We keep being asked for a 24-port sliding fibre patch panel for 19-inch racks, by contractors who fit out offices and telecom rooms. Up to four cables come in at the back and get spliced to pigtails behind the ports. The back of the rack is often against a wall, so every splice and every cable clamp must be reachable from the front aisle, opened with bare hands. We sell it without adapters. Customers fit SC simplex or LC duplex: opening 13.2 x 9.5 mm, two M2 screws 18 mm apart, plate no thicker than 1.7 mm.

It takes one rack unit: 482.6 mm wide, 43.65 mm high at most, M6 screws on 465.1 x 31.75 mm, 450 mm clear between the posts. Keep it within 280 mm behind the rack face and 75 mm in front, or the cabinet door won't shut. One person bolts it up, so 4.5 kg at most. Cables are 5 to 12 mm, some with a 2 mm strength rod. Allow for 48 splices in sleeves of 2.4 to 3.0 mm, up to 60 mm long, and no fibre bent tighter than 30 mm radius. It has to survive 100 N on any patch cord, 70 N on a cable, 30 N of cords hanging at the front, 180 N from someone yanking it fully open, and 250 N from someone leaning sideways on it while open. Rooms are dry, up to 60 °C. The metalwork must be earthed.

We expect about 3,000 a year at a middle price. We're a sheet-metal shop. Nobody on that line welds, and we can pay for small dedicated tools but not for one the size of the case.

**Design reasoning**

## What the aisle and the rack demand

Everything the installer touches has to travel out past the rack face. The loads then act on an overhanging drawer. I measure y back from the front of the rack ears (called the rack face below), x from the centre and z from the unit's underside.

- **Cord pull, drawer shut.** The end port is at x = 184 and the fixings at 232.55. 100 N there puts 100 × (232.55 + 184) / 465.1 = 90 N on one fixing.
- **Lean, drawer open.** 250 N is 125 N a slide. The panel then stands 184.6 mm ahead of the slide's mouth, so each slide takes 23 Nm.
- **Yank to the end.** 180 N is 90 N on each of two stops.

## Layouts weighed

| Choice | Taken | Rejected, and why |
|---|---|---|
| Cable clamps | On the drawer | On the housing: they stay about 190 mm inside the rack, out of reach |
| Slides | Three rails, 245 mm | Two rails: 42 mm of overlap left when open, against 142 mm a stage |
| Underside | Two 8 mm lips; the drawer's floor closes most of the rest | Full 1.2 mm base: adds 1.0 kg, making 5.1 kg |
| Cassettes | Two, stacked | Side by side: 328 of 407 mm used, leaving 79 mm where the slack rings need 96 |

The cost of clamps on the drawer is a loop of cable behind the panel, long enough for the travel.

## Fitting 24 ports between two slides

Ears and rivet tails take 4 mm a side, so a 438 mm body measures 446 overall. Less two 1.2 mm walls and two 13.1 mm slide spaces, the drawer is 409.4 mm outside and 407 inside. One row at 16 mm pitch spans 384 mm between pitch edges and leaves 6.4 mm of steel between windows.

The adapter panel sits 19 mm behind the rack face. That gives plugs and cords 81 mm to the front of the shelf, which itself projects only 62. The housing's top is cut back 24 mm so that it doesn't roof over the plugs.

## Getting the clamps out of the rack

Travel is 199.6 mm, which brings the clamp nuts' centres 5.6 mm ahead of the rack face. Two spacers under the housing's top pass through gaps in the rear panel's flange and meet its web over 2.7 mm of height.

The slide's middle rail is the critical section. At 1.5 mm thick its section modulus is about 72 mm³, so 23 Nm gives 320 MPa before the ball grooves are counted. At 1.0 mm it would be about 460 MPa. I order 1.5 mm, and the slide's maker must confirm a yield near 380.

## Keeping it shut, and hanging it from the ears

A wing on each side of the drawer lies on the ear between the rack screws. A captive M4 knob runs into a flush nut in the ear, and the two knobs are also the handles. Four turns free each one. At 90 N the wing's leg carries 90 × 30 Nmm. Its worst-loaded section, through two screw holes, has (31.5 − 2 × 3.4) × 2² / 6 = 16.5 mm³, which gives 164 MPa. DC01 is only sure to yield at 140, so the wings must change to a stronger steel, such as HC260LA.

Two solid rivets, 30 mm apart, join ear, housing and outer rail. They must swell to fill their holes. A loose 4 mm shank in 4.2 mm holes would let the rear drop 0.4 / 30 × 220 = 2.9 mm, and the gap to the next unit is only 0.8.

## Cable, slack and splices below the ports

Each clamp is a vee saddle with a vee strap on two M3 studs. The strap is turned over for jackets under 7 mm. Its nuts are knurled and 12 mm across, since hexagon nuts would take a spanner.

Each clamp has its own hexagonal post 54 mm ahead, where a knurled screw pinches the strength rod. An inner clamp's rod shifts 5 mm sideways on the way and, from a 12 mm cable, 5.5 mm down: 7.4 mm in all. That bends it to (54² + 7.4²) / (2 × 7.4) = 201 mm radius, and the skin of a 2 mm rod strains 1 / 201 = 0.5%. An outer one shifts 16.4 mm in all and strains 1.0%. Turned across to the outer post, an inner rod would strain 1 / 54 = 1.9%, which is high for glass. The inner cable's tubes pass its post on the cassettes' side, where 8 mm is left, at about 57 mm radius. Slack is wound under the rod.

Slack winds on two half rings of 36 mm radius. Each cassette takes two rubber holders of 12 sleeves, so two cassettes make 48. The innermost sleeve lies 60 mm from the far wall, so its fibre can turn at 30 mm. The lid's top face is at z = 21.2, just under the port axis at 21.75, so pigtails pass over it. Only the catch and hinges stand higher. The upper cassette and the lid hinge at the back and snap at the front.

## Pieces and how each is made

Powder adds 0.07 mm a face, and the fits allow for it. Plugs keep it out of every tapped hole and countersink, and masks keep the sheet bare round each stud and rivet, so that every joint between sheets has bare metal. At 3,000 a year, large sheet pieces suit standard punches. Small repeated pieces earn their own tools.

| Piece | Material | Process and what it asks |
|---|---|---|
| Housing, drawer | DC01, 1.2 mm | Punch, fold, powder coat; corner reliefs, one bend radius |
| Adapter and rear panels | DC01, 1.2 mm | Punch, tap, fold, powder coat; open corners, no welds |
| Shelf | DC01, 1.2 mm | Punch, one fold, powder coat |
| Ears, wings | DC01, 2 mm; the wings' to change | Progressive die, powder coat; paired holes, so one shape serves both sides |
| Clamp strap | DC01, 2 mm | Progressive die, black zinc |
| Post | 11SMnPb30 | Sawn hexagon bar, tapped, cross drilled, zinc |
| Saddle, half ring, cassette, lid | ABS V0 | Moulded; thin walls, draft |

**Bought:** slides with disconnect levers, captive screws, knurled nuts and screws, clinch nuts and studs, a 400 mm earth lead, grommets, sleeve holders, spacers, rivets, screws, nuts and washers.

## Order of assembly

1. Press the studs into the drawer. Rivet on inner rails and wings, then press the captive screws into the wings.
2. Screw in both panels. Their floor screws are at different spacings, so they can't be swapped.
3. Fit grommets, clamps, posts, rings, cassettes, lid and shelf.
4. Press the nuts into the ears and the second earth stud into the housing. Rivet ears and outer rails to the housing. Bolt the earth lead to the housing's stud.
5. Pass the lead through the fifth grommet and bolt it to the drawer's stud. Slide the drawer half in, fit the stops behind its face, push it home and do up the knobs.

## Check against the brief

| Target | Verdict |
|---|---|
| Height 43.65 mm | Met at nominal only: 43.5 plus two coats is 43.64. No margin for thick powder or folding, so housing and ears must be drawn lower |
| 482.6 mm wide, M6 on 465.1 x 31.75 mm | Met at nominal; powder adds 0.14 mm to the width |
| 450 mm between posts | Met: 446 |
| 280 mm behind, 75 in front | Met by the panel: 250 and 62. Its cables miss: turned at even 30 mm radius, a 12 mm one reaches 247.5 + 36 = 283.5. Their exits must turn sideways, or the buyer be asked for more depth |
| 4.5 kg | Met: sheet 3.3, slides 0.5, the rest 0.3, about 4.1 kg. My own aim of 3.8 is missed |
| 24 ports, plate to 1.7 mm | Met: 1.34 mm coated, though M2 threads are only 0.6 diameters long; the cord pull must try them too |
| 48 splices | Met: 2 cassettes × 2 holders × 12; 60 mm sleeves lie between guides 123 mm apart |
| Reach from the front, bare hands | Partly missed: everything comes out in front, and splices, clamps and posts open by hand. Under a second of these, that one's shelf must come off before the lid swings up. It also leaves only 19 mm over the clamp nuts, or 12 over those of a 12 mm cable. Lid and upper cassette must unclip by hand and come out forwards under that shelf |
| Cables 5 to 12 mm | Met: clamps take 7 to 12, or 4 to 7 with the strap turned over; grommets pass 15 |
| Fibre radius 30 mm | Met on rings (36) and cassette guides (30); slack between the half rings, pigtails over the stack and cords behind the shut door to be tested |
| 100 N on a cord | Not met on paper: the wing's sum gives 164 MPa against 140. To be tested in the stronger steel |
| 70 N on a cable | To be tested: each clamp has its own post, with an inner clamp's rod only 7 mm out of line over 54. Two posts for four clamps would leave a second rodded cable on one side held by its jacket only. The finger-tight grip is still to be measured |
| 30 N of cords | 32 MPa average across the shelf's screw row, more at the screws; to be tested |
| 180 N at the stops | To be tested |
| 250 N sideways | To be tested; the middle rail has little in hand |
| 60 °C, dry | Met by coated or plated steel. ABS softens only above 80 °C, but the saddles' creep under their nuts is to be tested at 60 |
| Earthing | To be tested: drawer and housing each have a stud, and a lead joins them. Without it, the housing would reach the rack only through rivets and screws in powder-coated sheet. The lead spans 343 mm with the drawer just out of the housing, so 400 is enough. The drawer's stud also takes a lead to the rack's earth bar, still to be specified, long enough for the travel; neither lead is modelled yet. The resistance of the masked joints is still to be measured |
| Middle price | Not costed: parts, tools and line time must be priced before release |

Taking the drawer right out needs a screwdriver for the stops, whose screws are in the housing's top, and a 7 mm spanner for the earth lead's nut. With a unit close above, the panel must come off the rack first.

## To do next

All of these hold up the panel's release.

1. Measure each sheet's resistance to earth.
2. Pull 70 N on four finger-tight cables.
3. Work out hinge forks that let the lid and upper cassette unclip by hand, yet hold them as they swing. The model that follows doesn't have these. Then reach every splice and open every clamp with bare hands beneath a second unit with its cords plugged in.

design.py (build123d, millimetres) builds the pieces and their assembly, and ends with product, the parts list, where each made piece names the folder of its shop programs. Its other words: bodies: what moves as one, the first standing still; joins: how the copies of a body hold; joints: a tree, each at 0 in the pose drawn; after: joints that move first; holds_by: the pair that keeps a setting, or hand, or load; flexible: thin and springy; stops: copies that meet at the end of a range; followers: pushed along until they touch; order: each copy with the way it comes from, and how far; show: about six seconds of the product at work; stands: false if it is held, hung or bolted down; mounted: what a wall, door or bench holds; set: formed after fitting; comes_out: pulls right out; limbs: a latch, tab or flap that bends as part of its piece; carries: the load of its use; yearly: how many are made in a year; spec: the ratings, loads, sizes and flows of such a product; aside: pushed off its place meanwhile; tools: tool points with their payload. Part 1 of 2:

FILE: design.py
"""1U sliding fibre patch panel, 24 ports. y = 0 is the front of the rack ears."""
from math import asin, atan2, degrees, radians, tan

from build123d import *


# Sheet and fastenings
T = 1.2  # sheet; every bend has an inside radius of one thickness
RELIEF = 0.6  # how far a corner relief reaches past a bend
CORNER = 2 * T + RELIEF  # what a relief takes off the end of a flange
COAT = 0.07  # powder, a side
FIT = 0.1  # what is left beside a panel once it is coated
COLLAR = 1.1  # height of a collar tapped M3; with the sheet it gives 2.3 of thread, nearly a nut's
SINK_D, SINK_HOLE = 5.5, 3.8  # countersink for an M3 undercut head, which ends inside the sheet
CLEAR_M3, CLEAR_M4 = 3.4, 4.5
RIVET_HOLE = 4.2
CLINCH_HOLE = 7.4  # self-clinching nut M4, flush with both faces, so that the ear lies flat on any rack post
WASHER_T = 0.5  # ISO 7089, M3
HEX_CHAMFER = 0.35

# Housing
WIDTH, DEPTH, HEIGHT = 438, 250, 43.5
MID = HEIGHT / 2
FRONT = 0.5  # the housing ends just behind the ears' faces
WALL_X = WIDTH / 2
LIP = 8  # the walls turn in along the bottom; the drawer's floor closes the underside
NOTCH_X, NOTCH_Y, NOTCH_RELIEF = 204, 24, 3
STOP_X, STOP_Y = 149.5, 44
STOP_AF, STOP_L = 5.5, 8  # spacers under the top, which the rear panel runs against
STOP_GAP = 10  # they pass through gaps in its top flange

# Ears: IEC 60297, 1U
RACK_W, RACK_X, RACK_Z = 482.6, 465.1 / 2, 31.75 / 2
RACK_SLOT = (10, 7)  # for M6
EAR_T, EAR_LEG, EAR_R = 2, 54, 3
EAR_RIVETS = [15, 45]  # y; through ear, housing and outer rail

# Three-rail ball slides, ordered to this length and with these holes; a lever lets the inner rail out
RAIL_H, RAIL_L, RAIL_DEEP = 27, 245, 12.7
RAIL_ROOM = 0.4  # for powder and bends; the slide takes up 0.8 over its thickness
RAIL_T, RAIL_INNER, RAIL_BALL = 1, 16.2, 2.4  # steel, height of the inner rail, ball
MIDDLE_T, MIDDLE_H, MIDDLE_WEB = 1.5, 22.4, 2.6  # the middle rail bears 250 N sideways on the open drawer
RAIL_Y, RAIL_Z = 4, 18
RAIL_X = WALL_X - T
OUTER_RIVETS, INNER_RIVETS = [*EAR_RIVETS, 145, 230], [50, 115, 220]  # y

# Drawer
DRAWER_X = RAIL_X - RAIL_DEEP - RAIL_ROOM
UNDER, TOP = 1.6, 40  # heights of its underside and its rim
FLOOR = UNDER + T
FACE_Y, REAR_Y = 19, 247.5
RIM = 11  # top flanges of the side walls
INSIDE_X = DRAWER_X - T
EARTH_X, EARTH_D, EARTH_L = 68, 4, 10  # stud on a bare spot of the floor, for the lead to the rack's earth bar
EARTH_WASHER_T = 0.8  # toothed, as squeezed
BOND_Y, BOND_Z = 240, 36.5  # the housing's own stud, above the right slide, for the lead to the drawer's

# Wings, which reach over the slides' mouths
WING_X, WING_H, WING_R = 221, 39, 1.5
WING_T = 2  # bears a full pull on its knob
LEG_FROM, LEG_TO, LEG_H, LEG_ROOT = 17, 58, 31.5, 1  # lies inside the drawer's wall, on a rail rivet and the adapter panel's screw
TAB_X, TAB_H, TAB_ROOT = 240, 15, 4  # each wing's tab lies on an ear, between the rack screws
FERRULE_HOLE = 6

# Adapter panel and rear panel
FACE_X, REAR_X = INSIDE_X - WING_T - 4 * COAT - FIT, INSIDE_X - 2 * COAT - FIT
FLANGE = 17
RIM_FROM, RIM_TO = FACE_Y + FLANGE + 0.5, REAR_Y - FLANGE - 0.5
PANEL_SCREW_IN, PANEL_SCREW_Z = 10, 32
FACE_FEET, REAR_FEET = [-132, 0, 132], [-120, 0, 120]  # screws from the floor; they differ, so that the panels can't be swapped
PANEL_SCREW_Y = [FACE_Y + PANEL_SCREW_IN, REAR_Y - PANEL_SCREW_IN]
PORTS, PORT_PITCH = 24, 16
PORT_W, PORT_H, PORT_SCREWS = 9.5, 13.2, 18  # SC simplex adapter flange (IEC 61754-4), two M2
WINDOW = (PORT_W + 2 * COAT, PORT_H + 2 * COAT)  # as punched; the powder brings it to size
ENTRY_X, ENTRY_Z, ENTRY_D = [-165, -100, 100, 165], 19, 20
TRAVEL = REAR_Y - T - STOP_Y - STOP_AF / 2  # brings the clamps' nuts and the cassettes' hinges out of the rack

# Cord shelf
SHELF_W, SHELF_FRONT, SHELF_LIP, SHELF_R = 380, -62, 10, 2
SHELF_REAR = 50  # it reaches under the drawer's floor
TIE_X, TIE_Y, TIE_SLOT = [-175, -115, -55, 55, 115, 175], -43, (11, 4)
SHELF_SCREW_X = [-176, -66, 66, 176]  # through the floor into the adapter panel's flange
SHELF_SCREWS = [(x, PANEL_SCREW_Y[0]) for x in SHELF_SCREW_X]

# Cable clamps and strength member posts
CLAMP_Y, CLAMP_L, CLAMP_W = 194, 31, 12
STUD_X, STUD_D, STUD_L = 11, 3, 30
CLAMP_NUT_D, CLAMP_NUT_H = 12, 7.5  # knurled, for bare fingers; the knurl stands above the strap's vee
VEE_X, VEE_ANGLE = 6, 30
VEE = VEE_X * tan(radians(VEE_ANGLE))
SADDLE_H, SADDLE_WALL = 13, 2.4
STRAP_T, STRAP_R = 2, 1.5
STUDS = [(x + s * STUD_X, CLAMP_Y) for x in ENTRY_X for s in (-1, 1)]
POST_X, POST_Y, POST_AF, POST_H = [-180.5, -95, 95, 180.5], 134, 8, 17  # one for each clamp
POST_EYE = 4.2
POST_TURN = [-30, 0, 0, 30]  # each eye faces its own clamp
PAD_D, PAD_H = 10, 3.2  # its embossed seat, left bare; the foot screw's head lies in it
POST_Z = FLOOR + PAD_H
FOOT_SCREW_L, POST_SCREW_L = 8, 12
POST_KNOB_D, POST_KNOB_H = 16, 3.5  # knurled, for bare fingers

# Half rings
FIBRE_Y = 132  # middle of the rings and cassettes
RING_X, RING_R, RING_H, RING_WALL, RING_DRAFT = 105, 36, 12, 2, 1
RING_TAB_R, RING_TAB_ANGLE = 48, 32
RING_SCREW = 16
RING_PEGS, PEG_D, PEG_HOLE, PEG_H = [(9, -18), (9, 18)], 4, 4.6, 0.7
BOSS_D, BOSS_H = 9.5, 3.3
POCKET_H, POCKET_D = 1.4, 4.8  # room under a boss for the floor's collar

# Splice cassettes and lid, hinged like the pages of a book; the stack ends below the ports' axis, so that pigtails turn freely over it
TRAY_X, TRAY_Y, TRAY_H, TRAY_WALL, TRAY_DRAFT = 82, 50, 8.5, 1.4, 1
TRAY_EDGE = [(45, TRAY_Y), (56, 45), (76.5, 45), (76.5, 33), (72, 29)]  # from the long side to the round end
LUG_X, LUG_Y = TRAY_EDGE[2]
TRAY_SCREW_X, TRAY_PEG = 48, (40, -20)  # two screws hold the lower cassette, and a peg lets it in one way only
TUBE_Y, TUBE_W = 38.5, 5  # entries for buffer tubes and pigtails
BRIDGE_X, BRIDGE, TIE_WINDOW = 69, (7, 3.6), (3.2, 8)  # a 2.5 mm cable tie straps them to a bridge inside each entry
HOLDER_Y = 23  # every sleeve lies 60 or more from the far wall, so its fibre turns at R30
GUIDE_X, GUIDE_R, GUIDE_ANGLE, GUIDE_T, GUIDE_H = 35, 30, 50, 1.1, 5.5  # keep the stored loops out at the round ends
KEEPER_X, KEEPER_W, KEEPER_L = 24, 12, 12  # tabs over the fibre loops
HINGE_X, HINGE_Y, PIN_D, FORK_W, FORK_R = 50, 53, 2.5, 4, 2.4  # the pins' axis lies in the top of the floor or lid
FORK_BORE, FORK_MOUTH = PIN_D + 0.2, PIN_D - 0.6
FORK_FOOT = TRAY_WALL + FORK_R + 0.3  # it begins just above the fork of the cassette beneath
CHEEK_W, CHEEK_PLAY = 10, 0.2  # the arms that carry the pins
CATCH_ROOT, CATCH_X, CATCH_W, CATCH_T = 52.5, 63.5, 4, 1.9  # at the left, the front wall runs on as a spring arm with a barb
CATCH_RAMP, CATCH_LEAD, CATCH_H = 40, 50, 2.7  # slopes under and on the barb, and its height over the lip; a lift cams it out
TRAY_HOOK, LID_HOOK, CATCH_PLAY = 1, 0.75, 0.3  # the lid lets go before the upper cassette does
BARB_Y = CATCH_T + CATCH_PLAY + TRAY_HOOK - TRAY_Y
ARM_FOOT, CATCH_FOOT = TRAY_WALL + 0.4, TRAY_WALL + CATCH_H + 0.3  # its head begins just above the barb of the cassette beneath
CATCH_OPEN, CATCH_PASS = 6, 1  # how far the arm gives, and the lift at which the lip passes the barb, in degrees
GRIP_W, GRIP_Y = 8, 52  # finger tab beside the barb
TRAY_Z, LID_Z = FLOOR + TRAY_H, FLOOR + 2 * TRAY_H  # undersides of the upper cassette and the lid

# Sleeve holders: two rows of rubber ribs; a slot grips two splice sleeves of 2.4 to 3.0, under its lips
HOLDER_L, HOLDER_W, HOLDER_H, HOLDER_BASE, HOLDER_RIB = 32, 30, 7, 0.8, 6
SLEEVE_SLOTS, SLEEVE_PITCH, SLEEVE_SLOT, SLEEVE_MOUTH = 6, 4.6, (6, 2.3), 1.7

# Captive screws M4
KNOB_D, KNOB_H, KNURLS = 11, 8.3, 24
FERRULE_H, KNOB_PITCH, KNOB_TURNS = 5, 0.7, 4  # four turns free it from the ear's nut
KNOB_FLOAT = 0.5  # each way in its ferrule, so that it finds the nut

UP = (Align.CENTER, Align.CENTER, Align.MIN)
DOWN = (Align.CENTER, Align.CENTER, Align.MAX)
SIDES = (-1, 1)
FLIP = Rot(180, 0, 0)


def sides(x, spots):
    """Places on the left and right faces at x, looking outward."""
    return [Location((s * x, y, z), (0, s * 90, 0)) for s in SIDES for y, z in spots]


def beneath(z, spots):
    """Places on an underside at z, looking down."""
    return [Pos(x, y, z) * FLIP for x, y in spots]


def folded(*path, t=T):
    """The section of a bent sheet, from its middle line."""
    with BuildSketch() as section:
        with BuildLine():
            FilletPolyline(*path, radius=1.5 * t)
        trace(line_width=t)
    return section.sketch


def holes(d, places, t=T):
    with Locations(*places):
        Cylinder(d / 2, t, align=DOWN, mode=Mode.SUBTRACT)


def collars(places):
    """Collars tapped M3, which stand out of the sheet's far face."""
    with Locations(*places):
        Cylinder((3 + T) / 2, T + COLLAR, align=DOWN)
    holes(3, places, T + COLLAR)


def countersinks(places):
    with Locations(*places):
        Cone(SINK_HOLE / 2, SINK_D / 2, (SINK_D - SINK_HOLE) / 2, align=DOWN, mode=Mode.SUBTRACT)
    holes(SINK_HOLE, places)


EAR_HOLES = [(y, s * (RAIL_Z - MID)) for y in EAR_RIVETS for s in SIDES]
WALL_HOLES = [(y, RAIL_Z) for y in OUTER_RIVETS]
STOPS = [Pos(s * STOP_X, STOP_Y, HEIGHT) for s in SIDES]
POSTS = [(x, POST_Y) for x in POST_X]
TRAY_SCREWS = [(s * TRAY_SCREW_X, FIBRE_Y) for s in SIDES]
RING_SCREWS = [(s * (RING_X + RING_SCREW), FIBRE_Y) for s in SIDES]
PEGS = [(s * (RING_X + x), FIBRE_Y + y) for s in SIDES for x, y in RING_PEGS] + [(TRAY_PEG[0], FIBRE_Y + TRAY_PEG[1])]
EARTH = (EARTH_X, CLAMP_Y)
WALL_EARTH = sides(WALL_X, [(BOND_Y, BOND_Z)])[1]
EARTHS = [Pos(*EARTH, UNDER), WALL_EARTH * FLIP]
PANEL_FEET = [(x, y) for feet, y in zip((FACE_FEET, REAR_FEET), PANEL_SCREW_Y) for x in feet]
PANEL_ENDS = [(y, PANEL_SCREW_Z) for y in PANEL_SCREW_Y]
RAIL_HOLES = [(y, RAIL_Z) for y in INNER_RIVETS]
WING_HOLES = {d: [(y, s * (z - MID)) for s in SIDES] for d, (y, z) in ((CLEAR_M3, PANEL_ENDS[0]), (RIVET_HOLE, RAIL_HOLES[0]))}


def make_housing():
    x, low, high = WALL_X - T / 2, T / 2, HEIGHT - T / 2
    with BuildPart() as housing:
        with BuildSketch(Plane.XZ.offset(-DEPTH)):
            add(folded((LIP - WALL_X, low), (-x, low), (-x, high), (x, high), (x, low), (WALL_X - LIP, low)))
        extrude(amount=DEPTH - FRONT)
        with Locations((0, 0, HEIGHT)):
            Box(2 * NOTCH_X, 2 * NOTCH_Y, T, align=DOWN, mode=Mode.SUBTRACT)
        with Locations(*[(s * (NOTCH_X - NOTCH_RELIEF / 2), NOTCH_Y, HEIGHT) for s in SIDES]):
            Box(NOTCH_RELIEF, 2 * NOTCH_RELIEF, T, align=DOWN, mode=Mode.SUBTRACT)
        holes(RIVET_HOLE, sides(WALL_X, WALL_HOLES))
        holes(EARTH_D, [WALL_EARTH])
        countersinks(STOPS)
    return housing.part


def make_ear():
    """One shape for both sides, so its holes come in pairs; the origin is at mid-height, where the housing's side meets the rack face."""
    reach, m = RACK_W / 2 - WALL_X, EAR_T / 2
    with BuildPart() as ear:
        with BuildSketch():
            add(folded((reach, m), (m, m), (m, EAR_LEG), t=EAR_T))
        extrude(amount=MID, both=True)
        fillet(ear.edges().filter_by(Axis.Y).group_by(Axis.X)[-1] + ear.edges().filter_by(Axis.X).group_by(Axis.Y)[-1], EAR_R)
        with BuildSketch(Plane.XZ):
            with Locations(*[(RACK_X - WALL_X, s * RACK_Z) for s in SIDES]):
                SlotOverall(*RACK_SLOT)
            with Locations((RACK_X - WALL_X, 0)):
                Circle(CLINCH_HOLE / 2)
        extrude(amount=-EAR_T, mode=Mode.SUBTRACT)
        holes(RIVET_HOLE, [Location((EAR_T, y, z), (0, 90, 0)) for y, z in EAR_HOLES], EAR_T)
    return ear.part


def wing_outline(shoulder, tip, height, root):
    """One arm of a wing: full height as far as the shoulder, then a tongue."""
    with BuildSketch() as outline:
        with Locations((-WING_T, 0)):
            Rectangle(WING_T + shoulder, WING_H, align=(Align.MIN, Align.CENTER))
            Rectangle(WING_T + tip, height, align=(Align.MIN, Align.CENTER))
        fillet(outline.vertices().group_by(Axis.X)[1].sort_by(Axis.Y)[1:3], root)
        fillet([v for v in outline.vertices() if v.X > tip - 1 or v.X > 0 and abs(v.Y) > WING_H / 2 - 1], WING_R)
    return outline.sketch


def make_wing():
    """One shape for both sides, so its holes come in pairs; the origin is at mid-height, in line with the inside of the drawer's wall."""
    tip, m = TAB_X - INSIDE_X, -WING_T / 2
    with BuildPart() as wing:
        with BuildSketch():
            add(folded((m, LEG_TO), (m, m), (tip, m), t=WING_T))
        extrude(amount=WING_H / 2, both=True)
        with BuildSketch(Plane.XZ):
            add(wing_outline(WING_X - INSIDE_X, tip, TAB_H, TAB_ROOT))
        extrude(amount=LEG_TO, both=True, mode=Mode.INTERSECT)
        with BuildSketch(Plane.YZ):
            add(wing_outline(LEG_FROM, LEG_TO, LEG_H, LEG_ROOT))
        extrude(amount=tip, both=True, mode=Mode.INTERSECT)
        holes(FERRULE_HOLE, [Location((RACK_X - INSIDE_X, -WING_T, 0), (90, 0, 0))], WING_T)
        for d, spots in WING_HOLES.items():
            holes(d, [Location((0, y, z), (0, 90, 0)) for y, z in spots], WING_T)
    return wing.part


def make_drawer():
    x, low, high, rim = DRAWER_X - T / 2, UNDER + T / 2, TOP - T / 2, DRAWER_X - RIM
    with BuildPart() as drawer:
        with BuildSketch(Plane.XZ.offset(-REAR_Y)):
            add(folded((-rim, high), (-x, high), (-x, low), (x, low), (x, high), (rim, high)))
        extrude(amount=REAR_Y - FACE_Y)
        with Locations((0, (FACE_Y + RIM_FROM) / 2, TOP), (0, (REAR_Y + RIM_TO) / 2, TOP)):
            Box(WIDTH, RIM_FROM - FACE_Y, CORNER, align=DOWN, mode=Mode.SUBTRACT)  # room for the panels' top flanges
        holes(RIVET_HOLE, sides(DRAWER_X, RAIL_HOLES))
        holes(STUD_D, beneath(UNDER, STUDS))
        holes(EARTH_D, beneath(UNDER, [EARTH]))
        countersinks(sides(DRAWER_X, PANEL_ENDS) + beneath(UNDER, PANEL_FEET))
        for z, mode in ((FLOOR, Mode.ADD), (UNDER, Mode.SUBTRACT)):
            with Locations(*[(x, y, z) for x, y in POSTS]):
                Cone(PAD_D / 2 + PAD_H, PAD_D / 2, PAD_H, align=UP, mode=mode)
        holes(CLEAR_M4, beneath(UNDER + PAD_H, POSTS))
        holes(CLEAR_M3, beneath(UNDER, SHELF_SCREWS))
        collars(beneath(UNDER, TRAY_SCREWS + RING_SCREWS))
        with Locations(*[(*peg, FLOOR) for peg in PEGS]):
            Cylinder(PEG_D / 2, PEG_H, align=UP)  # half-sheared pegs locate the rings and the lower cassette
        holes(PEG_D, beneath(UNDER, PEGS), PEG_H)
    return drawer.part


def panel_pan(half, feet):
    """The shallow pan that both panels are; its face lies on y = 0."""
    m, x = T / 2, half - T / 2
    with BuildPart() as pan:
        with BuildSketch(Plane.YZ):
            add(folded((FLANGE, FLOOR + m), (m, FLOOR + m), (m, TOP - m), (FLANGE, TOP - m)))
        extrude(amount=half - CORNER, both=True)
        with BuildSketch(Plane.XY.offset(FLOOR + CORNER)):
            add(folded((-x, FLANGE), (-x, m), (x, m), (x, FLANGE)))
        extrude(amount=TOP - FLOOR - 2 * CORNER)
        collars(sides(half, [(PANEL_SCREW_IN, PANEL_SCREW_Z)]) + beneath(FLOOR, [(x, PANEL_SCREW_IN) for x in feet]))
    return pan.part


def make_adapter_panel():
    with BuildPart() as panel:
        add(panel_pan(FACE_X, FACE_FEET + SHELF_SCREW_X))
        with BuildSketch(Plane.XZ):
            with Locations((0, MID)):
                with GridLocations(PORT_PITCH, 0, PORTS, 1):
                    Rectangle(*WINDOW)
                with GridLocations(PORT_PITCH, PORT_SCREWS, PORTS, 2):
                    Circle(1)  # tapped M2
        extrude(amount=-T, mode=Mode.SUBTRACT)
    return panel.part


def make_rear_panel():
    with BuildPart() as panel:
        add(panel_pan(REAR_X, REAR_FEET))
        with Locations(*[(s * STOP_X, FLANGE / 2, TOP) for s in SIDES]):
            Box(STOP_GAP, FLANGE, CORNER, align=DOWN, mode=Mode.SUBTRACT)
        holes(ENTRY_D, [Location((x, 0, ENTRY_Z), (90, 0, 0)) for x in [*ENTRY_X, -EARTH_X]])  # the last is for the earth leads; the panel stands turned round
    return panel.part


def make_shelf():
    y, z = SHELF_FRONT + T / 2, UNDER - T / 2
    with BuildPart() as shelf:
        with BuildSketch(Plane.YZ):
            add(folded((SHELF_REAR, z), (y, z), (y, UNDER - T + SHELF_LIP)))
        extrude(amount=SHELF_W / 2, both=True)
        fillet(shelf.edges().filter_by(Axis.Y).group_by(Axis.Z)[-1] + shelf.edges().filter_by(Axis.Z).group_by(Axis.Y)[-1], SHELF_R)
        with BuildSketch(Plane.XY.offset(UNDER)):
            with Locations(*[(x, TIE_Y) for x in TIE_X]):
                SlotOverall(*TIE_SLOT)
        extrude(amount=-T, mode=Mode.SUBTRACT)
        countersinks(beneath(UNDER - T, SHELF_SCREWS))
    return shelf.part


def saddle_envelope():
    with BuildPart() as body:
        with BuildSketch(Plane.XY.offset(SADDLE_H)):
            RectangleRounded(CLAMP_L, CLAMP_W, 2.5)
        extrude(amount=-SADDLE_H, taper=3)
    return body.part


def saddle_vee(drop=0):
    with BuildPart() as vee:
        with BuildSketch(Plane.XZ) as section:
            with Locations((0, SADDLE_H - drop)):
                Polygon((-VEE_X, 0), (0, -VEE), (VEE_X, 0), align=None)
            fillet(section.vertices().sort_by(Axis.Y)[0], 1.5)
        extrude(amount=CLAMP_W, both=True)
    return vee.part


def make_saddle():
    """Lower jaw of a cable clamp; it takes jackets of 7 to 12 mm, and of 4 to 7 with the strap turned over."""
    with BuildPart() as hollow:  # cored out from below
        with BuildSketch():
            RectangleRounded(CLAMP_L - 2 * SADDLE_WALL, CLAMP_W - 2 * SADDLE_WALL, 1)
        extrude(amount=SADDLE_H - SADDLE_WALL, taper=1)
        fillet(hollow.edges().group_by(Axis.Z)[-1], 0.6)
        add(saddle_vee(SADDLE_WALL), mode=Mode.SUBTRACT)
    with BuildPart() as saddle:
        add(saddle_envelope())
        add([saddle_vee(), hollow.part], mode=Mode.SUBTRACT)
        holes(CLEAR_M3, [Pos(s * STUD_X, 0, SADDLE_H) for s in SIDES], SADDLE_H)
    return saddle.part


def make_strap():
    """Upper jaw of a cable clamp."""
    m = STRAP_T / 2
    with BuildPart() as strap:
        with BuildSketch(Plane.XZ):
            add(folded((-CLAMP_L / 2, m), (-VEE_X, m), (0, m + VEE), (VEE_X, m), (CLAMP_L / 2, m), t=STRAP_T))
        extrude(amount=CLAMP_W / 2, both=True)
        ends = strap.edges().filter_by(Axis.Z).group_by(Axis.X)
        fillet(ends[0] + ends[-1], STRAP_R)
        holes(CLEAR_M3, [Pos(s * STUD_X, 0, STRAP_T) for s in SIDES], STRAP_T)
    return strap.part

def make_post():
    """The cable's strength member goes through the eye, and the top screw pinches it on the tip of the foot screw."""
    with BuildPart() as post:
        add(make_hexagon(4, POST_AF, POST_H))
        with Locations((0, 0, POST_H / 2)):
            Cylinder(POST_EYE / 2, POST_AF, rotation=(90, 0, 0), mode=Mode.SUBTRACT)
    return post.part


def screw_bosses(spots):
    with Locations(*spots):
        Cone(BOSS_D / 2, BOSS_D / 2 - 0.2, BOSS_H, align=UP)
        Cylinder(CLEAR_M3 / 2, BOSS_H, align=UP, mode=Mode.SUBTRACT)
        Cylinder(POCKET_D / 2, POCKET_H, align=UP, mode=Mode.SUBTRACT)


def ring_envelope(inset=0):
    """The drafted outside of a half ring or, with an inset, its hollow."""
    with BuildPart() as body:
        with BuildSketch(Plane.XY.offset(RING_H)) as outline:
            Circle(RING_R - inset)
            split(bisect_by=Plane.YZ.offset(inset))
            fillet(outline.vertices().group_by(Axis.X)[0], 3 - inset)
        extrude(amount=inset - RING_H, taper=RING_DRAFT)
        fillet(body.edges().group_by(Axis.Z)[0], 0.7)
    return body.part


def make_half_ring():
    half = RING_TAB_ANGLE / 2
    with BuildPart() as ring:
        with BuildSketch(Plane.XY.offset(RING_H)) as tabs:
            with BuildLine():
                CenterArc((0, 0), RING_TAB_R, -half, RING_TAB_ANGLE)
                Polyline(Vector(RING_TAB_R, 0).rotate(Axis.Z, half), (0, 0), Vector(RING_TAB_R, 0).rotate(Axis.Z, -half))
            make_face()
            Circle(RING_R - 2 * RING_WALL, mode=Mode.SUBTRACT)
            fillet(tabs.vertices().group_by(Axis.X)[-1], 2)
        tab = extrude(amount=-RING_WALL)
        add([tab.rotate(Axis.Z, s * (90 - half)) for s in SIDES])
        add(ring_envelope())
        add(ring_envelope(RING_WALL), mode=Mode.SUBTRACT)
        screw_bosses([(RING_SCREW, 0)])
        holes(PEG_HOLE, beneath(0, RING_PEGS), RING_WALL)
    return ring.part

def tray_outline(inset=0):
    """Plan of the cassettes and their lid: round ends, and a lug at each corner where tubes come in."""
    with BuildSketch() as outline:
        with BuildLine():
            x, y = TRAY_EDGE[-1]
            Polyline(*TRAY_EDGE[::-1], *[(-a, b) for a, b in TRAY_EDGE])
            mirror(about=Plane.XZ)
            for s in SIDES:
                ThreePointArc((s * x, y), (s * TRAY_X, 0), (s * x, -y))
        make_face()
        fillet(outline.vertices(), 2.5)
        if inset:
            offset(amount=-inset)
    return outline.sketch


def tray_plate(hook):
    """What a cassette's floor and the lid both are: a plate with hinge pins, a lip under the catch's barb and a finger tab."""
    cheek_x, lip_y = HINGE_X - FORK_W / 2 - CHEEK_PLAY - CHEEK_W / 2, BARB_Y - hook
    with BuildPart() as plate:
        with BuildSketch():
            add(tray_outline())
            with Locations(*[(s * cheek_x, HINGE_Y) for s in SIDES]):
                Rectangle(CHEEK_W, 6, align=(Align.CENTER, Align.MAX))
            with Locations((-LUG_X, lip_y)):
                Rectangle(LUG_X - CATCH_X, 6, align=(Align.MIN, Align.MIN))
            with Locations((-LUG_X, -GRIP_Y)):
                RectangleRounded(GRIP_W, GRIP_Y - TUBE_Y, 2, align=(Align.MIN, Align.MIN))
        extrude(amount=TRAY_WALL)
        with Locations(*sides(cheek_x, [(HINGE_Y, TRAY_WALL)])):
            Cylinder(TRAY_WALL, CHEEK_W)
            Cylinder(PIN_D / 2, CHEEK_W / 2 + CHEEK_PLAY + FORK_W, align=UP)
    return plate.part


def make_lid():
    """The origin is the middle of the underside."""
    return tray_plate(LID_HOOK)


def tray_catch():
    """The spring arm, and the barb at its end that holds the cassette or lid above."""
    inner, lip = CATCH_T - TRAY_Y, TRAY_H + TRAY_WALL
    ramp, lead = tan(radians(CATCH_RAMP)), tan(radians(CATCH_LEAD))
    nose, top = lip + TRAY_HOOK * ramp + 0.05, lip + CATCH_H
    with BuildPart() as catch:
        with BuildSketch(Plane.XY.offset(ARM_FOOT)):
            with Locations((-CATCH_X - 1, -TRAY_Y)):
                Rectangle(CATCH_X + 1 - TRAY_EDGE[0][0], CATCH_T, align=(Align.MIN, Align.MIN))
        extrude(amount=TRAY_H - 0.5 - ARM_FOOT, taper=TRAY_DRAFT / 2)
        with Locations((1 - CATCH_X, -TRAY_Y, 0)):
            Box(CATCH_W, 4 * CATCH_T, CATCH_FOOT, align=(Align.MAX, Align.CENTER, Align.MIN), mode=Mode.SUBTRACT)
        with BuildSketch(Plane.YZ.offset(-CATCH_X)):
            Polygon((-TRAY_Y, CATCH_FOOT), (inner, CATCH_FOOT), (inner, nose - (BARB_Y - inner) * ramp), (BARB_Y, nose),
                    (BARB_Y - (top - nose) / lead, top), (-TRAY_Y, top), align=None)
        extrude(amount=-CATCH_W)
    return catch.part


def tray_fork():
    """The pin of the cassette or lid above snaps in between its two prongs."""
    axis = TRAY_H + TRAY_WALL
    with BuildPart() as fork:
        with BuildSketch(Plane.YZ):
            with Locations((HINGE_Y, (FORK_FOOT + axis + FORK_R) / 2)):
                SlotOverall(axis + FORK_R - FORK_FOOT, 2 * FORK_R, rotation=90)
            with Locations((HINGE_Y, FORK_FOOT)):
                Rectangle(HINGE_Y - LUG_Y - 1, TRAY_WALL + 0.6, align=(Align.MAX, Align.MIN))
            with Locations((HINGE_Y, axis)):
                Circle(FORK_BORE / 2, mode=Mode.SUBTRACT)
                SlotOverall(2 * (axis - FORK_FOOT - TRAY_WALL), FORK_MOUTH, rotation=90, mode=Mode.SUBTRACT)
        extrude(amount=FORK_W / 2, both=True)
    return fork.part


KEEPERS = [Location((s * TRAY_X, 0, 0), (0, 0, 90 - s * 90)) for s in SIDES] + \
          [Location((s * KEEPER_X, k * TRAY_Y, 0), (0, 0, k * 90)) for s in SIDES for k in SIDES]


def tray_windows():
    """The room under the fibre keepers, which the mould reaches through the floor."""
    height = TRAY_H - TRAY_WALL
    with BuildPart() as windows:
        with BuildSketch():
            with Locations(*KEEPERS):
                Rectangle(2 * KEEPER_L + 2, KEEPER_W + 2)
        extrude(amount=height, taper=3)
        with BuildSketch():
            add(tray_outline(TRAY_WALL + 0.1))
        extrude(amount=height, taper=TRAY_DRAFT / 2, mode=Mode.INTERSECT)
    return windows.part


def make_cassette():
    floor, depth = Plane.XY.offset(TRAY_WALL), TRAY_H - TRAY_WALL
    with BuildPart() as hollow:
        with BuildSketch(Plane.XY.offset(TRAY_H)):
            add(tray_outline(TRAY_WALL))
        extrude(amount=-depth, taper=TRAY_DRAFT)
        fillet(hollow.edges().group_by(Axis.Z)[0], 0.35)
    with BuildPart() as tray:
        with BuildSketch(floor):
            add(tray_outline())
        extrude(amount=depth, taper=TRAY_DRAFT)
        add([tray_plate(TRAY_HOOK), tray_catch()])
        upright = tray.edges().filter_by(lambda edge: abs(edge.tangent_at().Z) > 0.9)
        fillet(upright.sort_by_distance((-CATCH_ROOT, CATCH_T - TRAY_Y, TRAY_H / 2))[0], 0.4)  # the arm's root
        with GridLocations(2 * HINGE_X, 0, 2, 1):
            add(tray_fork())
        add(hollow.part, mode=Mode.SUBTRACT)
        with BuildSketch(Plane.XY.offset(TRAY_H)):
            with GridLocations(2 * LUG_X, 2 * TUBE_Y, 2, 2):
                Rectangle(4 * TRAY_WALL, TUBE_W)
        extrude(amount=2 * TRAY_WALL - TRAY_H, taper=3, mode=Mode.SUBTRACT)  # tube entries
        with BuildSketch(floor):
            with GridLocations(2 * BRIDGE_X, 2 * TUBE_Y, 2, 2):
                Rectangle(*BRIDGE)
        extrude(amount=TRAY_WALL)  # tie bridges
        with GridLocations(2 * BRIDGE_X, 2 * TUBE_Y, 2, 2):
            Box(*TIE_WINDOW, TRAY_WALL, align=UP, mode=Mode.SUBTRACT)
        with BuildSketch(floor):
            with Locations(*KEEPERS):
                RectangleRounded(2 * KEEPER_L, KEEPER_W, 2)
            add(tray_outline(TRAY_WALL / 2), mode=Mode.INTERSECT)
        extrude(amount=depth)  # keepers over the fibre loops
        add(tray_windows(), mode=Mode.SUBTRACT)
        with BuildSketch(floor):
            with PolarLocations(GUIDE_X, 2):
                SlotArc(CenterArc((0, 0), GUIDE_R, -GUIDE_ANGLE / 2, GUIDE_ANGLE), GUIDE_T)
        extrude(amount=GUIDE_H, taper=0.6)  # bend guides
        fillet(tray.edges(Select.LAST).group_by(Axis.Z)[0], 0.3)
        screw_bosses([(s * TRAY_SCREW_X, 0) for s in SIDES])
        holes(PEG_HOLE, beneath(0, [TRAY_PEG]), TRAY_WALL)
    return tray.part


# Bought parts

def make_sleeve_holder():
    with BuildPart() as holder:
        with BuildSketch(Plane.YZ):
            Rectangle(HOLDER_W, HOLDER_H, align=UP[1:])
            with Locations((0, HOLDER_BASE + SLEEVE_SLOT[0] / 2)):
                with GridLocations(SLEEVE_PITCH, 0, SLEEVE_SLOTS, 1):
                    SlotOverall(*SLEEVE_SLOT, rotation=90, mode=Mode.SUBTRACT)
                    Rectangle(SLEEVE_MOUTH, HOLDER_H, align=UP[1:], mode=Mode.SUBTRACT)
        extrude(amount=HOLDER_L / 2, both=True)
        with Locations((0, 0, HOLDER_BASE)):
            Box(HOLDER_L - 2 * HOLDER_RIB, HOLDER_W, HOLDER_H, align=UP, mode=Mode.SUBTRACT)
    return holder.part


def rail_channel(height, web, lip, length, t=RAIL_T):
    """A rail along -x, open from its web toward its lips."""
    low, deep = min(web, lip), abs(lip - web)
    with BuildPart() as rail:
        with BuildSketch(Plane.YZ):
            with Locations((0, low)):
                Rectangle(height, deep, align=UP[1:])
            with Locations((0, low + (t if web < lip else -t))):
                Rectangle(height - 2 * t, deep, align=UP[1:], mode=Mode.SUBTRACT)
        extrude(amount=-length)
        fillet(rail.edges().filter_by(Axis.X).group_by(Axis.Z)[0 if web < lip else -1], RAIL_T)
    return rail.part


def ball_tracks(outside, inside, z):
    """The two tracks between a rail whose hollow is outside high and a rail that is inside high."""
    return [Location((0, s * (outside + inside) / 4, z), (0, -90, 0)) for s in SIDES]


OUTER_TRACKS = ball_tracks(RAIL_H - 2 * RAIL_T, MIDDLE_H, 5.5)
INNER_TRACKS = ball_tracks(MIDDLE_H - 2 * MIDDLE_T, RAIL_INNER, 8.5)


def make_outer_rail():
    with BuildPart() as rail:
        add(rail_channel(RAIL_H, 0, 9, RAIL_L))
        with Locations(*OUTER_TRACKS):
            Cylinder(RAIL_BALL / 2, RAIL_L / 2, align=UP)
        with Locations((RAIL_T / 2 - RAIL_L, 0, 0)):
            Box(RAIL_T, RAIL_H / 3, RAIL_DEEP - 2, align=UP)
        holes(RIVET_HOLE, [Pos(RAIL_Y - y, 0, RAIL_T) for y in OUTER_RIVETS], RAIL_T)
    return rail.part


def make_middle_rail():
    with BuildPart() as rail:
        add(rail_channel(MIDDLE_H, MIDDLE_WEB, RAIL_DEEP - 0.2, RAIL_L - 3, MIDDLE_T))
        with Locations(*OUTER_TRACKS):
            Cylinder(RAIL_BALL / 2 + 0.05, RAIL_L, align=UP, mode=Mode.SUBTRACT)
        with Locations(*INNER_TRACKS):
            Cylinder(RAIL_BALL / 2, RAIL_L / 2, align=UP)
        holes(8, [Pos(RAIL_Y - y, 0, MIDDLE_WEB + MIDDLE_T) for y in OUTER_RIVETS], MIDDLE_T)  # the outer rivets are set through these
    return rail.part


def make_inner_rail():
    with BuildPart() as rail:
        add(rail_channel(RAIL_INNER, RAIL_X - DRAWER_X, 6, RAIL_L - 3))
        with Locations(*INNER_TRACKS):
            Cylinder(RAIL_BALL / 2 + 0.05, RAIL_L, align=UP, mode=Mode.SUBTRACT)
        holes(RIVET_HOLE, [Pos(RAIL_Y - y, 0, RAIL_X - DRAWER_X) for y in INNER_RIVETS], RAIL_T)
    return rail.part


def make_rail_cap():
    """The slide's plastic end cap, over the outer rail's mouth."""
    wall, nose, length = 1.2, 2, 18
    with BuildPart() as cap:
        with BuildSketch(Plane.YZ.offset(nose)):
            RectangleRounded(RAIL_H + 2 * wall, RAIL_DEEP - 0.8, 0.5, align=UP[1:])
            with Locations((0, MIDDLE_WEB - 0.5)):
                Rectangle(MIDDLE_H + 1, RAIL_DEEP, align=UP[1:], mode=Mode.SUBTRACT)
        extrude(amount=-nose - length)
        Box(length, RAIL_H, RAIL_DEEP, align=(Align.MAX, Align.CENTER, Align.MIN), mode=Mode.SUBTRACT)
    return cap.part


def cross_recess(z, span, depth):
    with BuildPart() as recess:
        with BuildSketch(Plane.XZ, Plane.YZ):
            Polygon((-span / 2, z), (-span / 8, z - depth), (span / 8, z - depth), (span / 2, z), align=None)
        extrude(amount=span / 9, both=True)
    return recess.part


def make_ferrule():
    """The fixed part of a captive panel screw; z = 0 is the wing's front."""
    with BuildPart() as ferrule:
        Cylinder(4, FERRULE_H, align=UP)
        Cylinder(FERRULE_HOLE / 2, WING_T, align=DOWN)
        holes(2.8 + 2 * KNOB_FLOAT, [Pos(0, 0, FERRULE_H)], 1)  # the lip that keeps the screw captive
        holes(4 + 2 * KNOB_FLOAT, [Pos(0, 0, FERRULE_H - 1)], FERRULE_H - 1 + WING_T)
    return ferrule.part


def knurl(d, height):
    """Straight knurls round a head."""
    with PolarLocations(d / 2, KNURLS):
        Box(0.5, 0.5, height, rotation=(0, 0, 45), align=UP, mode=Mode.SUBTRACT)


THUMB_THREAD = (FERRULE_H - 1 - KNOB_TURNS * KNOB_PITCH, -WING_T - EAR_T)  # its tip ends in the ear's back


def make_thumb_screw():
    top, tip = THUMB_THREAD
    with BuildPart() as screw:
        with Locations((0, 0, KNOB_H)):
            Cylinder(KNOB_D / 2, KNOB_H - 1.5, align=DOWN)
        chamfer(screw.edges().group_by(Axis.Z)[-1], 0.5)
        knurl(KNOB_D, KNOB_H)
        Cylinder(4 + KNOB_FLOAT, FERRULE_H, align=UP, mode=Mode.SUBTRACT)
        Cylinder(1.4, FERRULE_H, align=UP)
        with Locations((0, 0, tip)):
            Cylinder(2, top - tip, align=UP)
        chamfer(screw.edges().group_by(Axis.Z)[0], 0.3)
        add(cross_recess(KNOB_H, 4.6, 2.2), mode=Mode.SUBTRACT)
    return screw.part


def make_pan_screw(d, length):
    """ISO 7045."""
    head, high = {3: (5.6, 2.4), 4: (8, 3.1)}[d]
    with BuildPart() as screw:
        Cylinder(head / 2, high, align=UP)
        fillet(screw.edges().group_by(Axis.Z)[-1], 0.55 * high)
        Cylinder(d / 2, length, align=DOWN)
        chamfer(screw.edges().group_by(Axis.Z)[0], 0.12 * d)
        add(cross_recess(high, d, 0.6 * high), mode=Mode.SUBTRACT)
    return screw.part


def make_flat_screw(length):
    """M3 with an undercut countersunk head, for thin sheet."""
    with BuildPart() as screw:
        Cone(SINK_HOLE / 2, SINK_D / 2, (SINK_D - SINK_HOLE) / 2, align=DOWN)
        Cylinder(1.5, length, align=DOWN)
        chamfer(screw.edges().group_by(Axis.Z)[0], 0.3)
        add(cross_recess(0, 2.8, 1.3), mode=Mode.SUBTRACT)
    return screw.part


def make_hexagon(d, af, length):
    """A nut, spacer or post, tapped through; flats across y."""
    with BuildPart() as nut:
        Cylinder(0.58 * af, length, align=UP)
        chamfer(nut.edges().filter_by(GeomType.CIRCLE), HEX_CHAMFER)
        with BuildSketch():
            RegularPolygon(af / 2, 6, major_radius=False)
            Circle(d / 2, mode=Mode.SUBTRACT)
        extrude(amount=length, mode=Mode.INTERSECT)
    return nut.part


def make_knurled_nut():
    """M3, high form: a collar under a knurled head."""
    with BuildPart() as nut:
        Cylinder(3, CLAMP_NUT_H, align=UP)
        with Locations((0, 0, CLAMP_NUT_H)):
            Cylinder(CLAMP_NUT_D / 2, 2.5, align=DOWN)
        knurl(CLAMP_NUT_D, CLAMP_NUT_H)
        Cylinder(1.5, CLAMP_NUT_H, align=UP, mode=Mode.SUBTRACT)
    return nut.part


def make_knurled_screw():
    """M4, low form."""
    with BuildPart() as screw:
        Cylinder(POST_KNOB_D / 2, POST_KNOB_H, align=UP)
        knurl(POST_KNOB_D, POST_KNOB_H)
        Cylinder(2, POST_SCREW_L, align=DOWN)
        chamfer(screw.edges().group_by(Axis.Z)[0], 0.48)
    return screw.part


def make_washer(bore, d, t):
    with BuildPart() as washer:
        Cylinder(d / 2, t, align=UP)
        Cylinder(bore / 2, t, align=UP, mode=Mode.SUBTRACT)
    return washer.part


def make_toothed_washer():
    """DIN 6797 A, M4."""
    with BuildPart() as washer:
        add(make_washer(4.3, 8, EARTH_WASHER_T))
        with PolarLocations(4, 8):
            Box(2, 1.2, EARTH_WASHER_T, align=UP, mode=Mode.SUBTRACT)
    return washer.part


def make_stud(d, length):
    with BuildPart() as stud:
        Cylinder(d / 2, length, align=UP)
        chamfer(stud.edges().group_by(Axis.Z)[-1], 0.12 * d)
    return stud.part


def make_rivet(grip):
    """Semi-tubular, 4 mm, as set; its low head lies in the slide, clear of the ball cage."""
    with BuildPart() as rivet:
        Cylinder(3.5, 1.2, align=UP)
        fillet(rivet.edges().group_by(Axis.Z)[-1], 0.9)
        Cylinder(2, grip, align=DOWN)
        with Locations((0, 0, -grip)):
            Cylinder(3, 0.8, align=DOWN)
            fillet(rivet.edges().group_by(Axis.Z)[0], 0.6)
            Cylinder(1.4, 1.6, mode=Mode.SUBTRACT)
    return rivet.part


def make_ear_rivet():
    """Solid, DIN 7338 A, 4 mm, as set: its shank swells to fill the holes, so the housing cannot rock on its ears."""
    grip = RAIL_T + T + EAR_T
    with BuildPart() as rivet:
        Cylinder(3.75, 1, align=UP)
        Cylinder(RIVET_HOLE / 2, grip, align=DOWN)
        with Locations((0, 0, -grip)):
            Cylinder(3.2, 2, align=DOWN)
        fillet(rivet.edges().group_by(Axis.Z)[0], 0.6)
    return rivet.part


def make_grommet():
    """Blind: the installer pierces the skin."""
    groove = 1.5
    with BuildPart() as grommet:
        with Locations((0, 0, 1), (0, 0, -groove - 1)):
            Cylinder(12.5, 2)
        fillet(grommet.edges(), 0.8)
        Cylinder(ENTRY_D / 2, groove, align=DOWN)
        holes(15, [Pos(0, 0, 1.2)], 5)
    return grommet.part


if __name__ == "__main__":
    outer_rail, middle_rail, inner_rail, rail_cap = make_outer_rail(), make_middle_rail(), make_inner_rail(), make_rail_cap()
    saddle, strap, post, ring, cassette = make_saddle(), make_strap(), make_post(), make_half_ring(), make_cassette()
    ear, wing, ferrule, thumb_screw, grommet = make_ear(), make_wing(), make_ferrule(), make_thumb_screw(), make_grommet()
    rivet, ear_rivet, wing_rivet = make_rivet(RAIL_T + T), make_ear_rivet(), make_rivet(RAIL_T + T + WING_T)
    short_flat, long_flat, boss_screw = make_flat_screw(4), make_flat_screw(6), make_pan_screw(3, 5)
    foot_screw, post_screw, washer = make_pan_screw(4, FOOT_SCREW_L), make_knurled_screw(), make_washer(3.2, 7, WASHER_T)
    stop, nut, stud = make_hexagon(3, STOP_AF, STOP_L), make_knurled_nut(), make_stud(STUD_D, STUD_L)
    flush_nut, holder = make_washer(4, CLINCH_HOLE, EAR_T), make_sleeve_holder()
    earth_stud, earth_washer, earth_nut = make_stud(EARTH_D, EARTH_L), make_toothed_washer(), make_hexagon(EARTH_D, 7, 3.2)
    rails = [Location(Plane((s * RAIL_X, RAIL_Y, RAIL_Z), x_dir=(0, -1, 0), z_dir=(-s, 0, 0))) for s in SIDES]
    knobs = [Location((s * RACK_X, -WING_T, MID), (90, 0, 0)) for s in SIDES]
    assembly = Compound(children=[
        Location((0, 0, 0)) * make_housing(),  # Housing-1
        *[Location((s * WALL_X, 0, MID), (0, 90 - s * 90, 0)) * ear for s in SIDES],  # Ear
        *[Location((s * RACK_X, 0, MID), (-90, 0, 0)) * flush_nut for s in SIDES],  # Ear nut
        *[place * long_flat for place in STOPS],  # Stop screw
        *[place * Pos(0, 0, -T - STOP_L) * stop for place in STOPS],  # Drawer stop
        *[place * outer_rail for place in rails],  # Outer rail
        *[place * rail_cap for place in rails],  # Rail cap
        *[place * middle_rail for place in rails],  # Middle rail
        *[place * FLIP * ear_rivet for place in sides(RAIL_X - RAIL_T, WALL_HOLES[:2])],  # Ear rivet
        *[place * FLIP * rivet for place in sides(RAIL_X - RAIL_T, WALL_HOLES[2:])],  # Outer rivet
        Location((0, 0, 0)) * make_drawer(),  # Drawer-1
        *[place * inner_rail for place in rails],  # Inner rail
        *[place * rivet for place in sides(DRAWER_X + RAIL_T, RAIL_HOLES[1:])],  # Inner rivet
        *[Location((s * INSIDE_X, 0, MID), (0, 90 - s * 90, 0)) * wing for s in SIDES],  # Wing
        *[place * wing_rivet for place in sides(DRAWER_X + RAIL_T, RAIL_HOLES[:1])],  # Wing rivet
        *[place * long_flat for place in sides(DRAWER_X, PANEL_ENDS[:1])],  # Wing screw
        *[place * ferrule for place in knobs],  # Ferrule
        *[place * thumb_screw for place in knobs],  # Thumb screw
        Location((0, FACE_Y, 0)) * make_adapter_panel(),  # Adapter panel-1
        Location((0, REAR_Y, 0), (0, 0, 180)) * make_rear_panel(),  # Rear panel-1
        *[place * short_flat for place in sides(DRAWER_X, PANEL_ENDS[1:]) + beneath(UNDER, PANEL_FEET)],  # Panel screw
        *[Location((x, REAR_Y, ENTRY_Z), (-90, 0, 0)) * grommet for x in [*ENTRY_X, EARTH_X]],  # Grommet
        Location((0, 0, 0)) * make_shelf(),  # Shelf-1
        *[place * long_flat for place in beneath(UNDER - T, SHELF_SCREWS)],  # Shelf screw
        *[Location((x, y, UNDER)) * stud for x, y in STUDS],  # Clamp stud

        *[Location((x, CLAMP_Y, FLOOR)) * saddle for x in ENTRY_X],  # Clamp saddle
        *[Location((x, CLAMP_Y, FLOOR + SADDLE_H)) * strap for x in ENTRY_X],  # Clamp strap
        *[Location((x, y, FLOOR + SADDLE_H + STRAP_T)) * nut for x, y in STUDS],  # Clamp nut
        *[place * earth_stud for place in EARTHS],  # Earth stud
        *[place * Pos(0, 0, T) * earth_washer for place in EARTHS],  # Earth washer
        *[place * Pos(0, 0, T + EARTH_WASHER_T) * earth_nut for place in EARTHS],  # Earth nut
        *[Location((x, POST_Y, POST_Z), (0, 0, turn)) * post for x, turn in zip(POST_X, POST_TURN)],  # Post
        *[place * foot_screw for place in beneath(POST_Z - T, POSTS)],  # Post foot screw
        *[Location((x, y, POST_Z + POST_H / 2 + POST_SCREW_L)) * post_screw for x, y in POSTS],  # Post screw
        *[Location((s * RING_X, FIBRE_Y, FLOOR), (0, 0, 90 - s * 90)) * ring for s in SIDES],  # Half ring
        *[Location((x, y, FLOOR + BOSS_H)) * washer for x, y in RING_SCREWS + TRAY_SCREWS],  # Washer
        *[Location((x, y, FLOOR + BOSS_H + WASHER_T)) * boss_screw for x, y in RING_SCREWS],  # Ring screw
        *[Location((x, y, FLOOR + BOSS_H + WASHER_T)) * boss_screw for x, y in TRAY_SCREWS],  # Cassette screw
        *[Location((0, FIBRE_Y, z)) * cassette for z in (FLOOR, TRAY_Z)],  # Cassette
        *[Location((0, FIBRE_Y + s * HOLDER_Y, z + TRAY_WALL)) * holder for z in (FLOOR, TRAY_Z) for s in SIDES],  # Sleeve holder
        Location((0, FIBRE_Y, LID_Z)) * make_lid(),  # Lid-1
    ])


def copies(name, last, first=1):
    return [f"{name}-{n}" for n in range(first, last + 1)]


def put(names, way, travel):
    return {"put": names, "from": way, "travel": travel}

def from_both_sides(name, each, travel, inside=False):
    way = -1 if inside else 1
    return [put(copies(name, each), [-way, 0, 0], travel), put(copies(name, 2 * each, each + 1), [way, 0, 0], travel)]


def coated(folder):
    return {"folder": folder, "material": "steel DC01", "finish": "#2b2a2c paint"}


def moulded(folder):
    return {"folder": folder, "material": "ABS V0", "finish": "#2e2d2f plastic"}


def thread(male, d, pitch, start, end):
    return [{"male": male, "d": d, "pitch": pitch, "from": [0, 0, start], "to": [0, 0, end]}]


def flat_screw(length):
    return {"bought": f"undercut flat head chassis screw M3 x {length}, head 5.5 x 0.85, with thread lock patch", "material": "mild steel",
            "finish": "zinc steel", "grams": 0.06 * length, "threads": thread(True, 3, 0.5, -0.85, -length)}


def tubular_rivet(length):
    """Its length allows for the powder on the sheets."""
    return {"bought": f"semi-tubular rivet 4 x {length}, oval head, steel", "material": "zinc steel", "finish": "zinc steel",
            "grams": 0.11 * length, "set": True}


ABOVE, BELOW, AHEAD, BEHIND = [0, 0, 1], [0, 0, -1], [0, -1, 0], [0, 1, 0]
SLIDE = "ball-bearing slide 27 x 245, three rails, full extension, with disconnect lever and end cap, 25 kg"
CAPTIVE = f"captive panel screw M4, knurled head 11, self-clinching, float {KNOB_FLOAT}"
UNDONE = {"left screw": 360 * KNOB_TURNS, "right screw": 360 * KNOB_TURNS}
OUT = {**UNDONE, "drawer": TRAVEL}
MIDDLES = ["left rail", "right rail"]
LID_OPEN = round(180 - degrees(atan2(HEIGHT - LID_Z - TRAY_WALL, NOTCH_Y + TRAVEL - FIBRE_Y - HINGE_Y)), 1)  # it leans on the housing's edge
TRAY_OPEN = round(180 - degrees(asin(2 * FORK_R / (FORK_FOOT + FORK_R - TRAY_WALL))), 1)  # its forks lean on those beneath
ON_DRAWER = {"Drawer": 1, "Inner rail": 2, "Inner rivet": 4, "Wing": 2, "Wing rivet": 2, "Wing screw": 2, "Ferrule": 2,
             "Adapter panel": 1, "Rear panel": 1, "Panel screw": 8, "Grommet": 5, "Shelf": 1, "Shelf screw": 4,
             "Clamp stud": 8, "Clamp saddle": 4, "Clamp strap": 4, "Clamp nut": 8, "Post": 4, "Post foot screw": 4, "Post screw": 4,
             "Earth stud": 1, "Earth washer": 1, "Earth nut": 1,
             "Half ring": 2, "Washer": 4, "Ring screw": 2, "Cassette": 1, "Cassette screw": 2, "Sleeve holder": 2}
DRAWER = [copy for name, count in ON_DRAWER.items() for copy in copies(name, count)]
UPPER = ["Cassette-2", *copies("Sleeve holder", 4, 3)]
CATCHES = {"cassette catch": ("Cassette-1", FLOOR), "lid catch": ("Cassette-2", TRAY_Z)}
HALF_OPEN = {copy: [0, -TRAVEL / 2, 0] for copy in DRAWER + UPPER + ["Lid-1", *CATCHES]}

product = {
    "name": "1U sliding fibre patch panel, 24 ports",
    "yearly": 3000,
    "pieces": {
        "Housing": coated("housing"),
        "Ear": coated("ear"),
        "Drawer": coated("drawer"),
        "Wing": coated("wing"),
        "Adapter panel": coated("adapter_panel"),
        "Rear panel": coated("rear_panel"),
        "Shelf": coated("shelf"),
        "Clamp saddle": moulded("saddle"),
        "Clamp strap": {"folder": "strap", "material": "steel DC01", "finish": "blackened steel"},  # black zinc
        "Post": {"folder": "post", "material": "free-cutting steel 11SMnPb30", "finish": "zinc steel"},
        "Half ring": moulded("half_ring"),
        "Cassette": moulded("cassette"),
        "Lid": moulded("lid"),
        "Sleeve holder": {"bought": "self-adhesive splice sleeve holder, rubber, 12 sleeves of 2.4 to 3.0 mm in two tiers",
                          "material": "rubber", "finish": "black rubber", "grams": 2},
        "Outer rail": {"bought": SLIDE, "material": "zinc steel", "finish": "blackened steel", "grams": 85},
        "Middle rail": {"bought": SLIDE, "material": "zinc steel", "finish": "blackened steel", "grams": 110},
        "Inner rail": {"bought": SLIDE, "material": "zinc steel", "finish": "blackened steel", "grams": 50},
        "Rail cap": {"bought": SLIDE, "material": "acetal (POM)", "finish": "#1aa6c4 plastic", "grams": 2},
        "Ferrule": {"bought": CAPTIVE, "material": "mild steel", "finish": "chrome", "grams": 1.5},
        "Thumb screw": {"bought": CAPTIVE, "material": "mild steel", "finish": "chrome", "grams": 4,
                        "threads": thread(True, 4, KNOB_PITCH, *THUMB_THREAD)},
        "Grommet": {"bought": "rubber grommet, blind, for a 20 mm hole, 20 x 15, 1.5 mm panel", "material": "rubber",
                    "finish": "black rubber", "grams": 2, "flexible": True},
        "Drawer stop": {"bought": "threaded spacer M3 x 8, tapped through, 5.5 across flats, brass", "material": "brass",
                        "finish": "brass", "grams": 1.4, "threads": thread(False, 3, 0.5, STOP_L, 0)},
        **{name: flat_screw(6) for name in ("Stop screw", "Wing screw", "Shelf screw")},
        "Panel screw": flat_screw(4),
        "Ring screw": {"bought": "ISO7045 M3x5"},
        "Cassette screw": {"bought": "ISO7045 M3x5"},
        "Washer": {"bought": "ISO7089 M3"},
        "Post foot screw": {"bought": f"ISO7045 M4x{FOOT_SCREW_L}"},
        "Post screw": {"bought": f"knurled thumb screw M4 x {POST_SCREW_L}, low head {POST_KNOB_D} x {POST_KNOB_H}", "material": "zinc steel",
                       "finish": "zinc steel", "grams": 6.6, "threads": thread(True, 4, KNOB_PITCH, 0, -POST_SCREW_L)},
        "Ear nut": {"bought": "flush self-clinching nut M4 for 2 mm sheet, hole 7.4", "material": "stainless steel 303",
                    "finish": "stainless steel", "grams": 0.5, "threads": thread(False, 4, KNOB_PITCH, EAR_T, 0)},
        "Earth stud": {"bought": f"STUD M4x{EARTH_L}"},
        "Earth washer": {"bought": "toothed lock washer DIN 6797 A, M4", "material": "zinc steel", "finish": "zinc steel", "grams": 0.1},
        "Earth nut": {"bought": "ISO4032 M4"},
        "Clamp stud": {"bought": "STUD M3x30"},
        "Clamp nut": {"bought": f"knurled thumb nut M3, high form, {CLAMP_NUT_D} x {CLAMP_NUT_H}, collar 6", "material": "zinc steel",
                      "finish": "zinc steel", "grams": 2.9, "threads": thread(False, 3, 0.5, CLAMP_NUT_H, 0)},
        "Outer rivet": tubular_rivet(5),
        "Inner rivet": tubular_rivet(5),
        "Ear rivet": {"bought": "solid rivet DIN 7338 A 4 x 10, flat head 7.5 x 1, soft steel", "material": "zinc steel",
                      "finish": "zinc steel", "grams": 1.3, "set": True},
        "Wing rivet": tubular_rivet(7),
    },
    "bodies": {
        "housing": ["Housing-1"],
        "drawer": DRAWER,
        **{name: [f"Middle rail-{n}"] for n, name in enumerate(MIDDLES, 1)},
        "left screw": ["Thumb screw-1"],
        "right screw": ["Thumb screw-2"],
        "cassette": UPPER,
        "lid": ["Lid-1"],
    },
    "joins": [
        *[[copy, "Drawer-1", "press"] for copy in copies("Clamp stud", 8) + ["Earth stud-1"]],
        ["Earth stud-2", "Housing-1", "press"],
        *[[f"{insert}-{n}", f"{sheet}-{n}", "press"] for insert, sheet in (("Ear nut", "Ear"), ("Ferrule", "Wing")) for n in (1, 2)],
        *[[copy, "Housing-1", "stake"] for copy in copies("Outer rivet", 4)],
        *[[copy, f"Ear-{n // 2 + 1}", "stake"] for n, copy in enumerate(copies("Ear rivet", 4))],
        *[[copy, "Drawer-1", "stake"] for copy in copies("Inner rivet", 4)],
        *[[f"Wing rivet-{n}", f"Wing-{n}", "stake"] for n in (1, 2)],
        *[[copy, f"Cassette-{n // 2 + 1}", "glue"] for n, copy in enumerate(copies("Sleeve holder", 4))],
        ["Cassette-2", "Cassette-1", "snap"],
        ["Lid-1", "Cassette-2", "snap"],
    ],
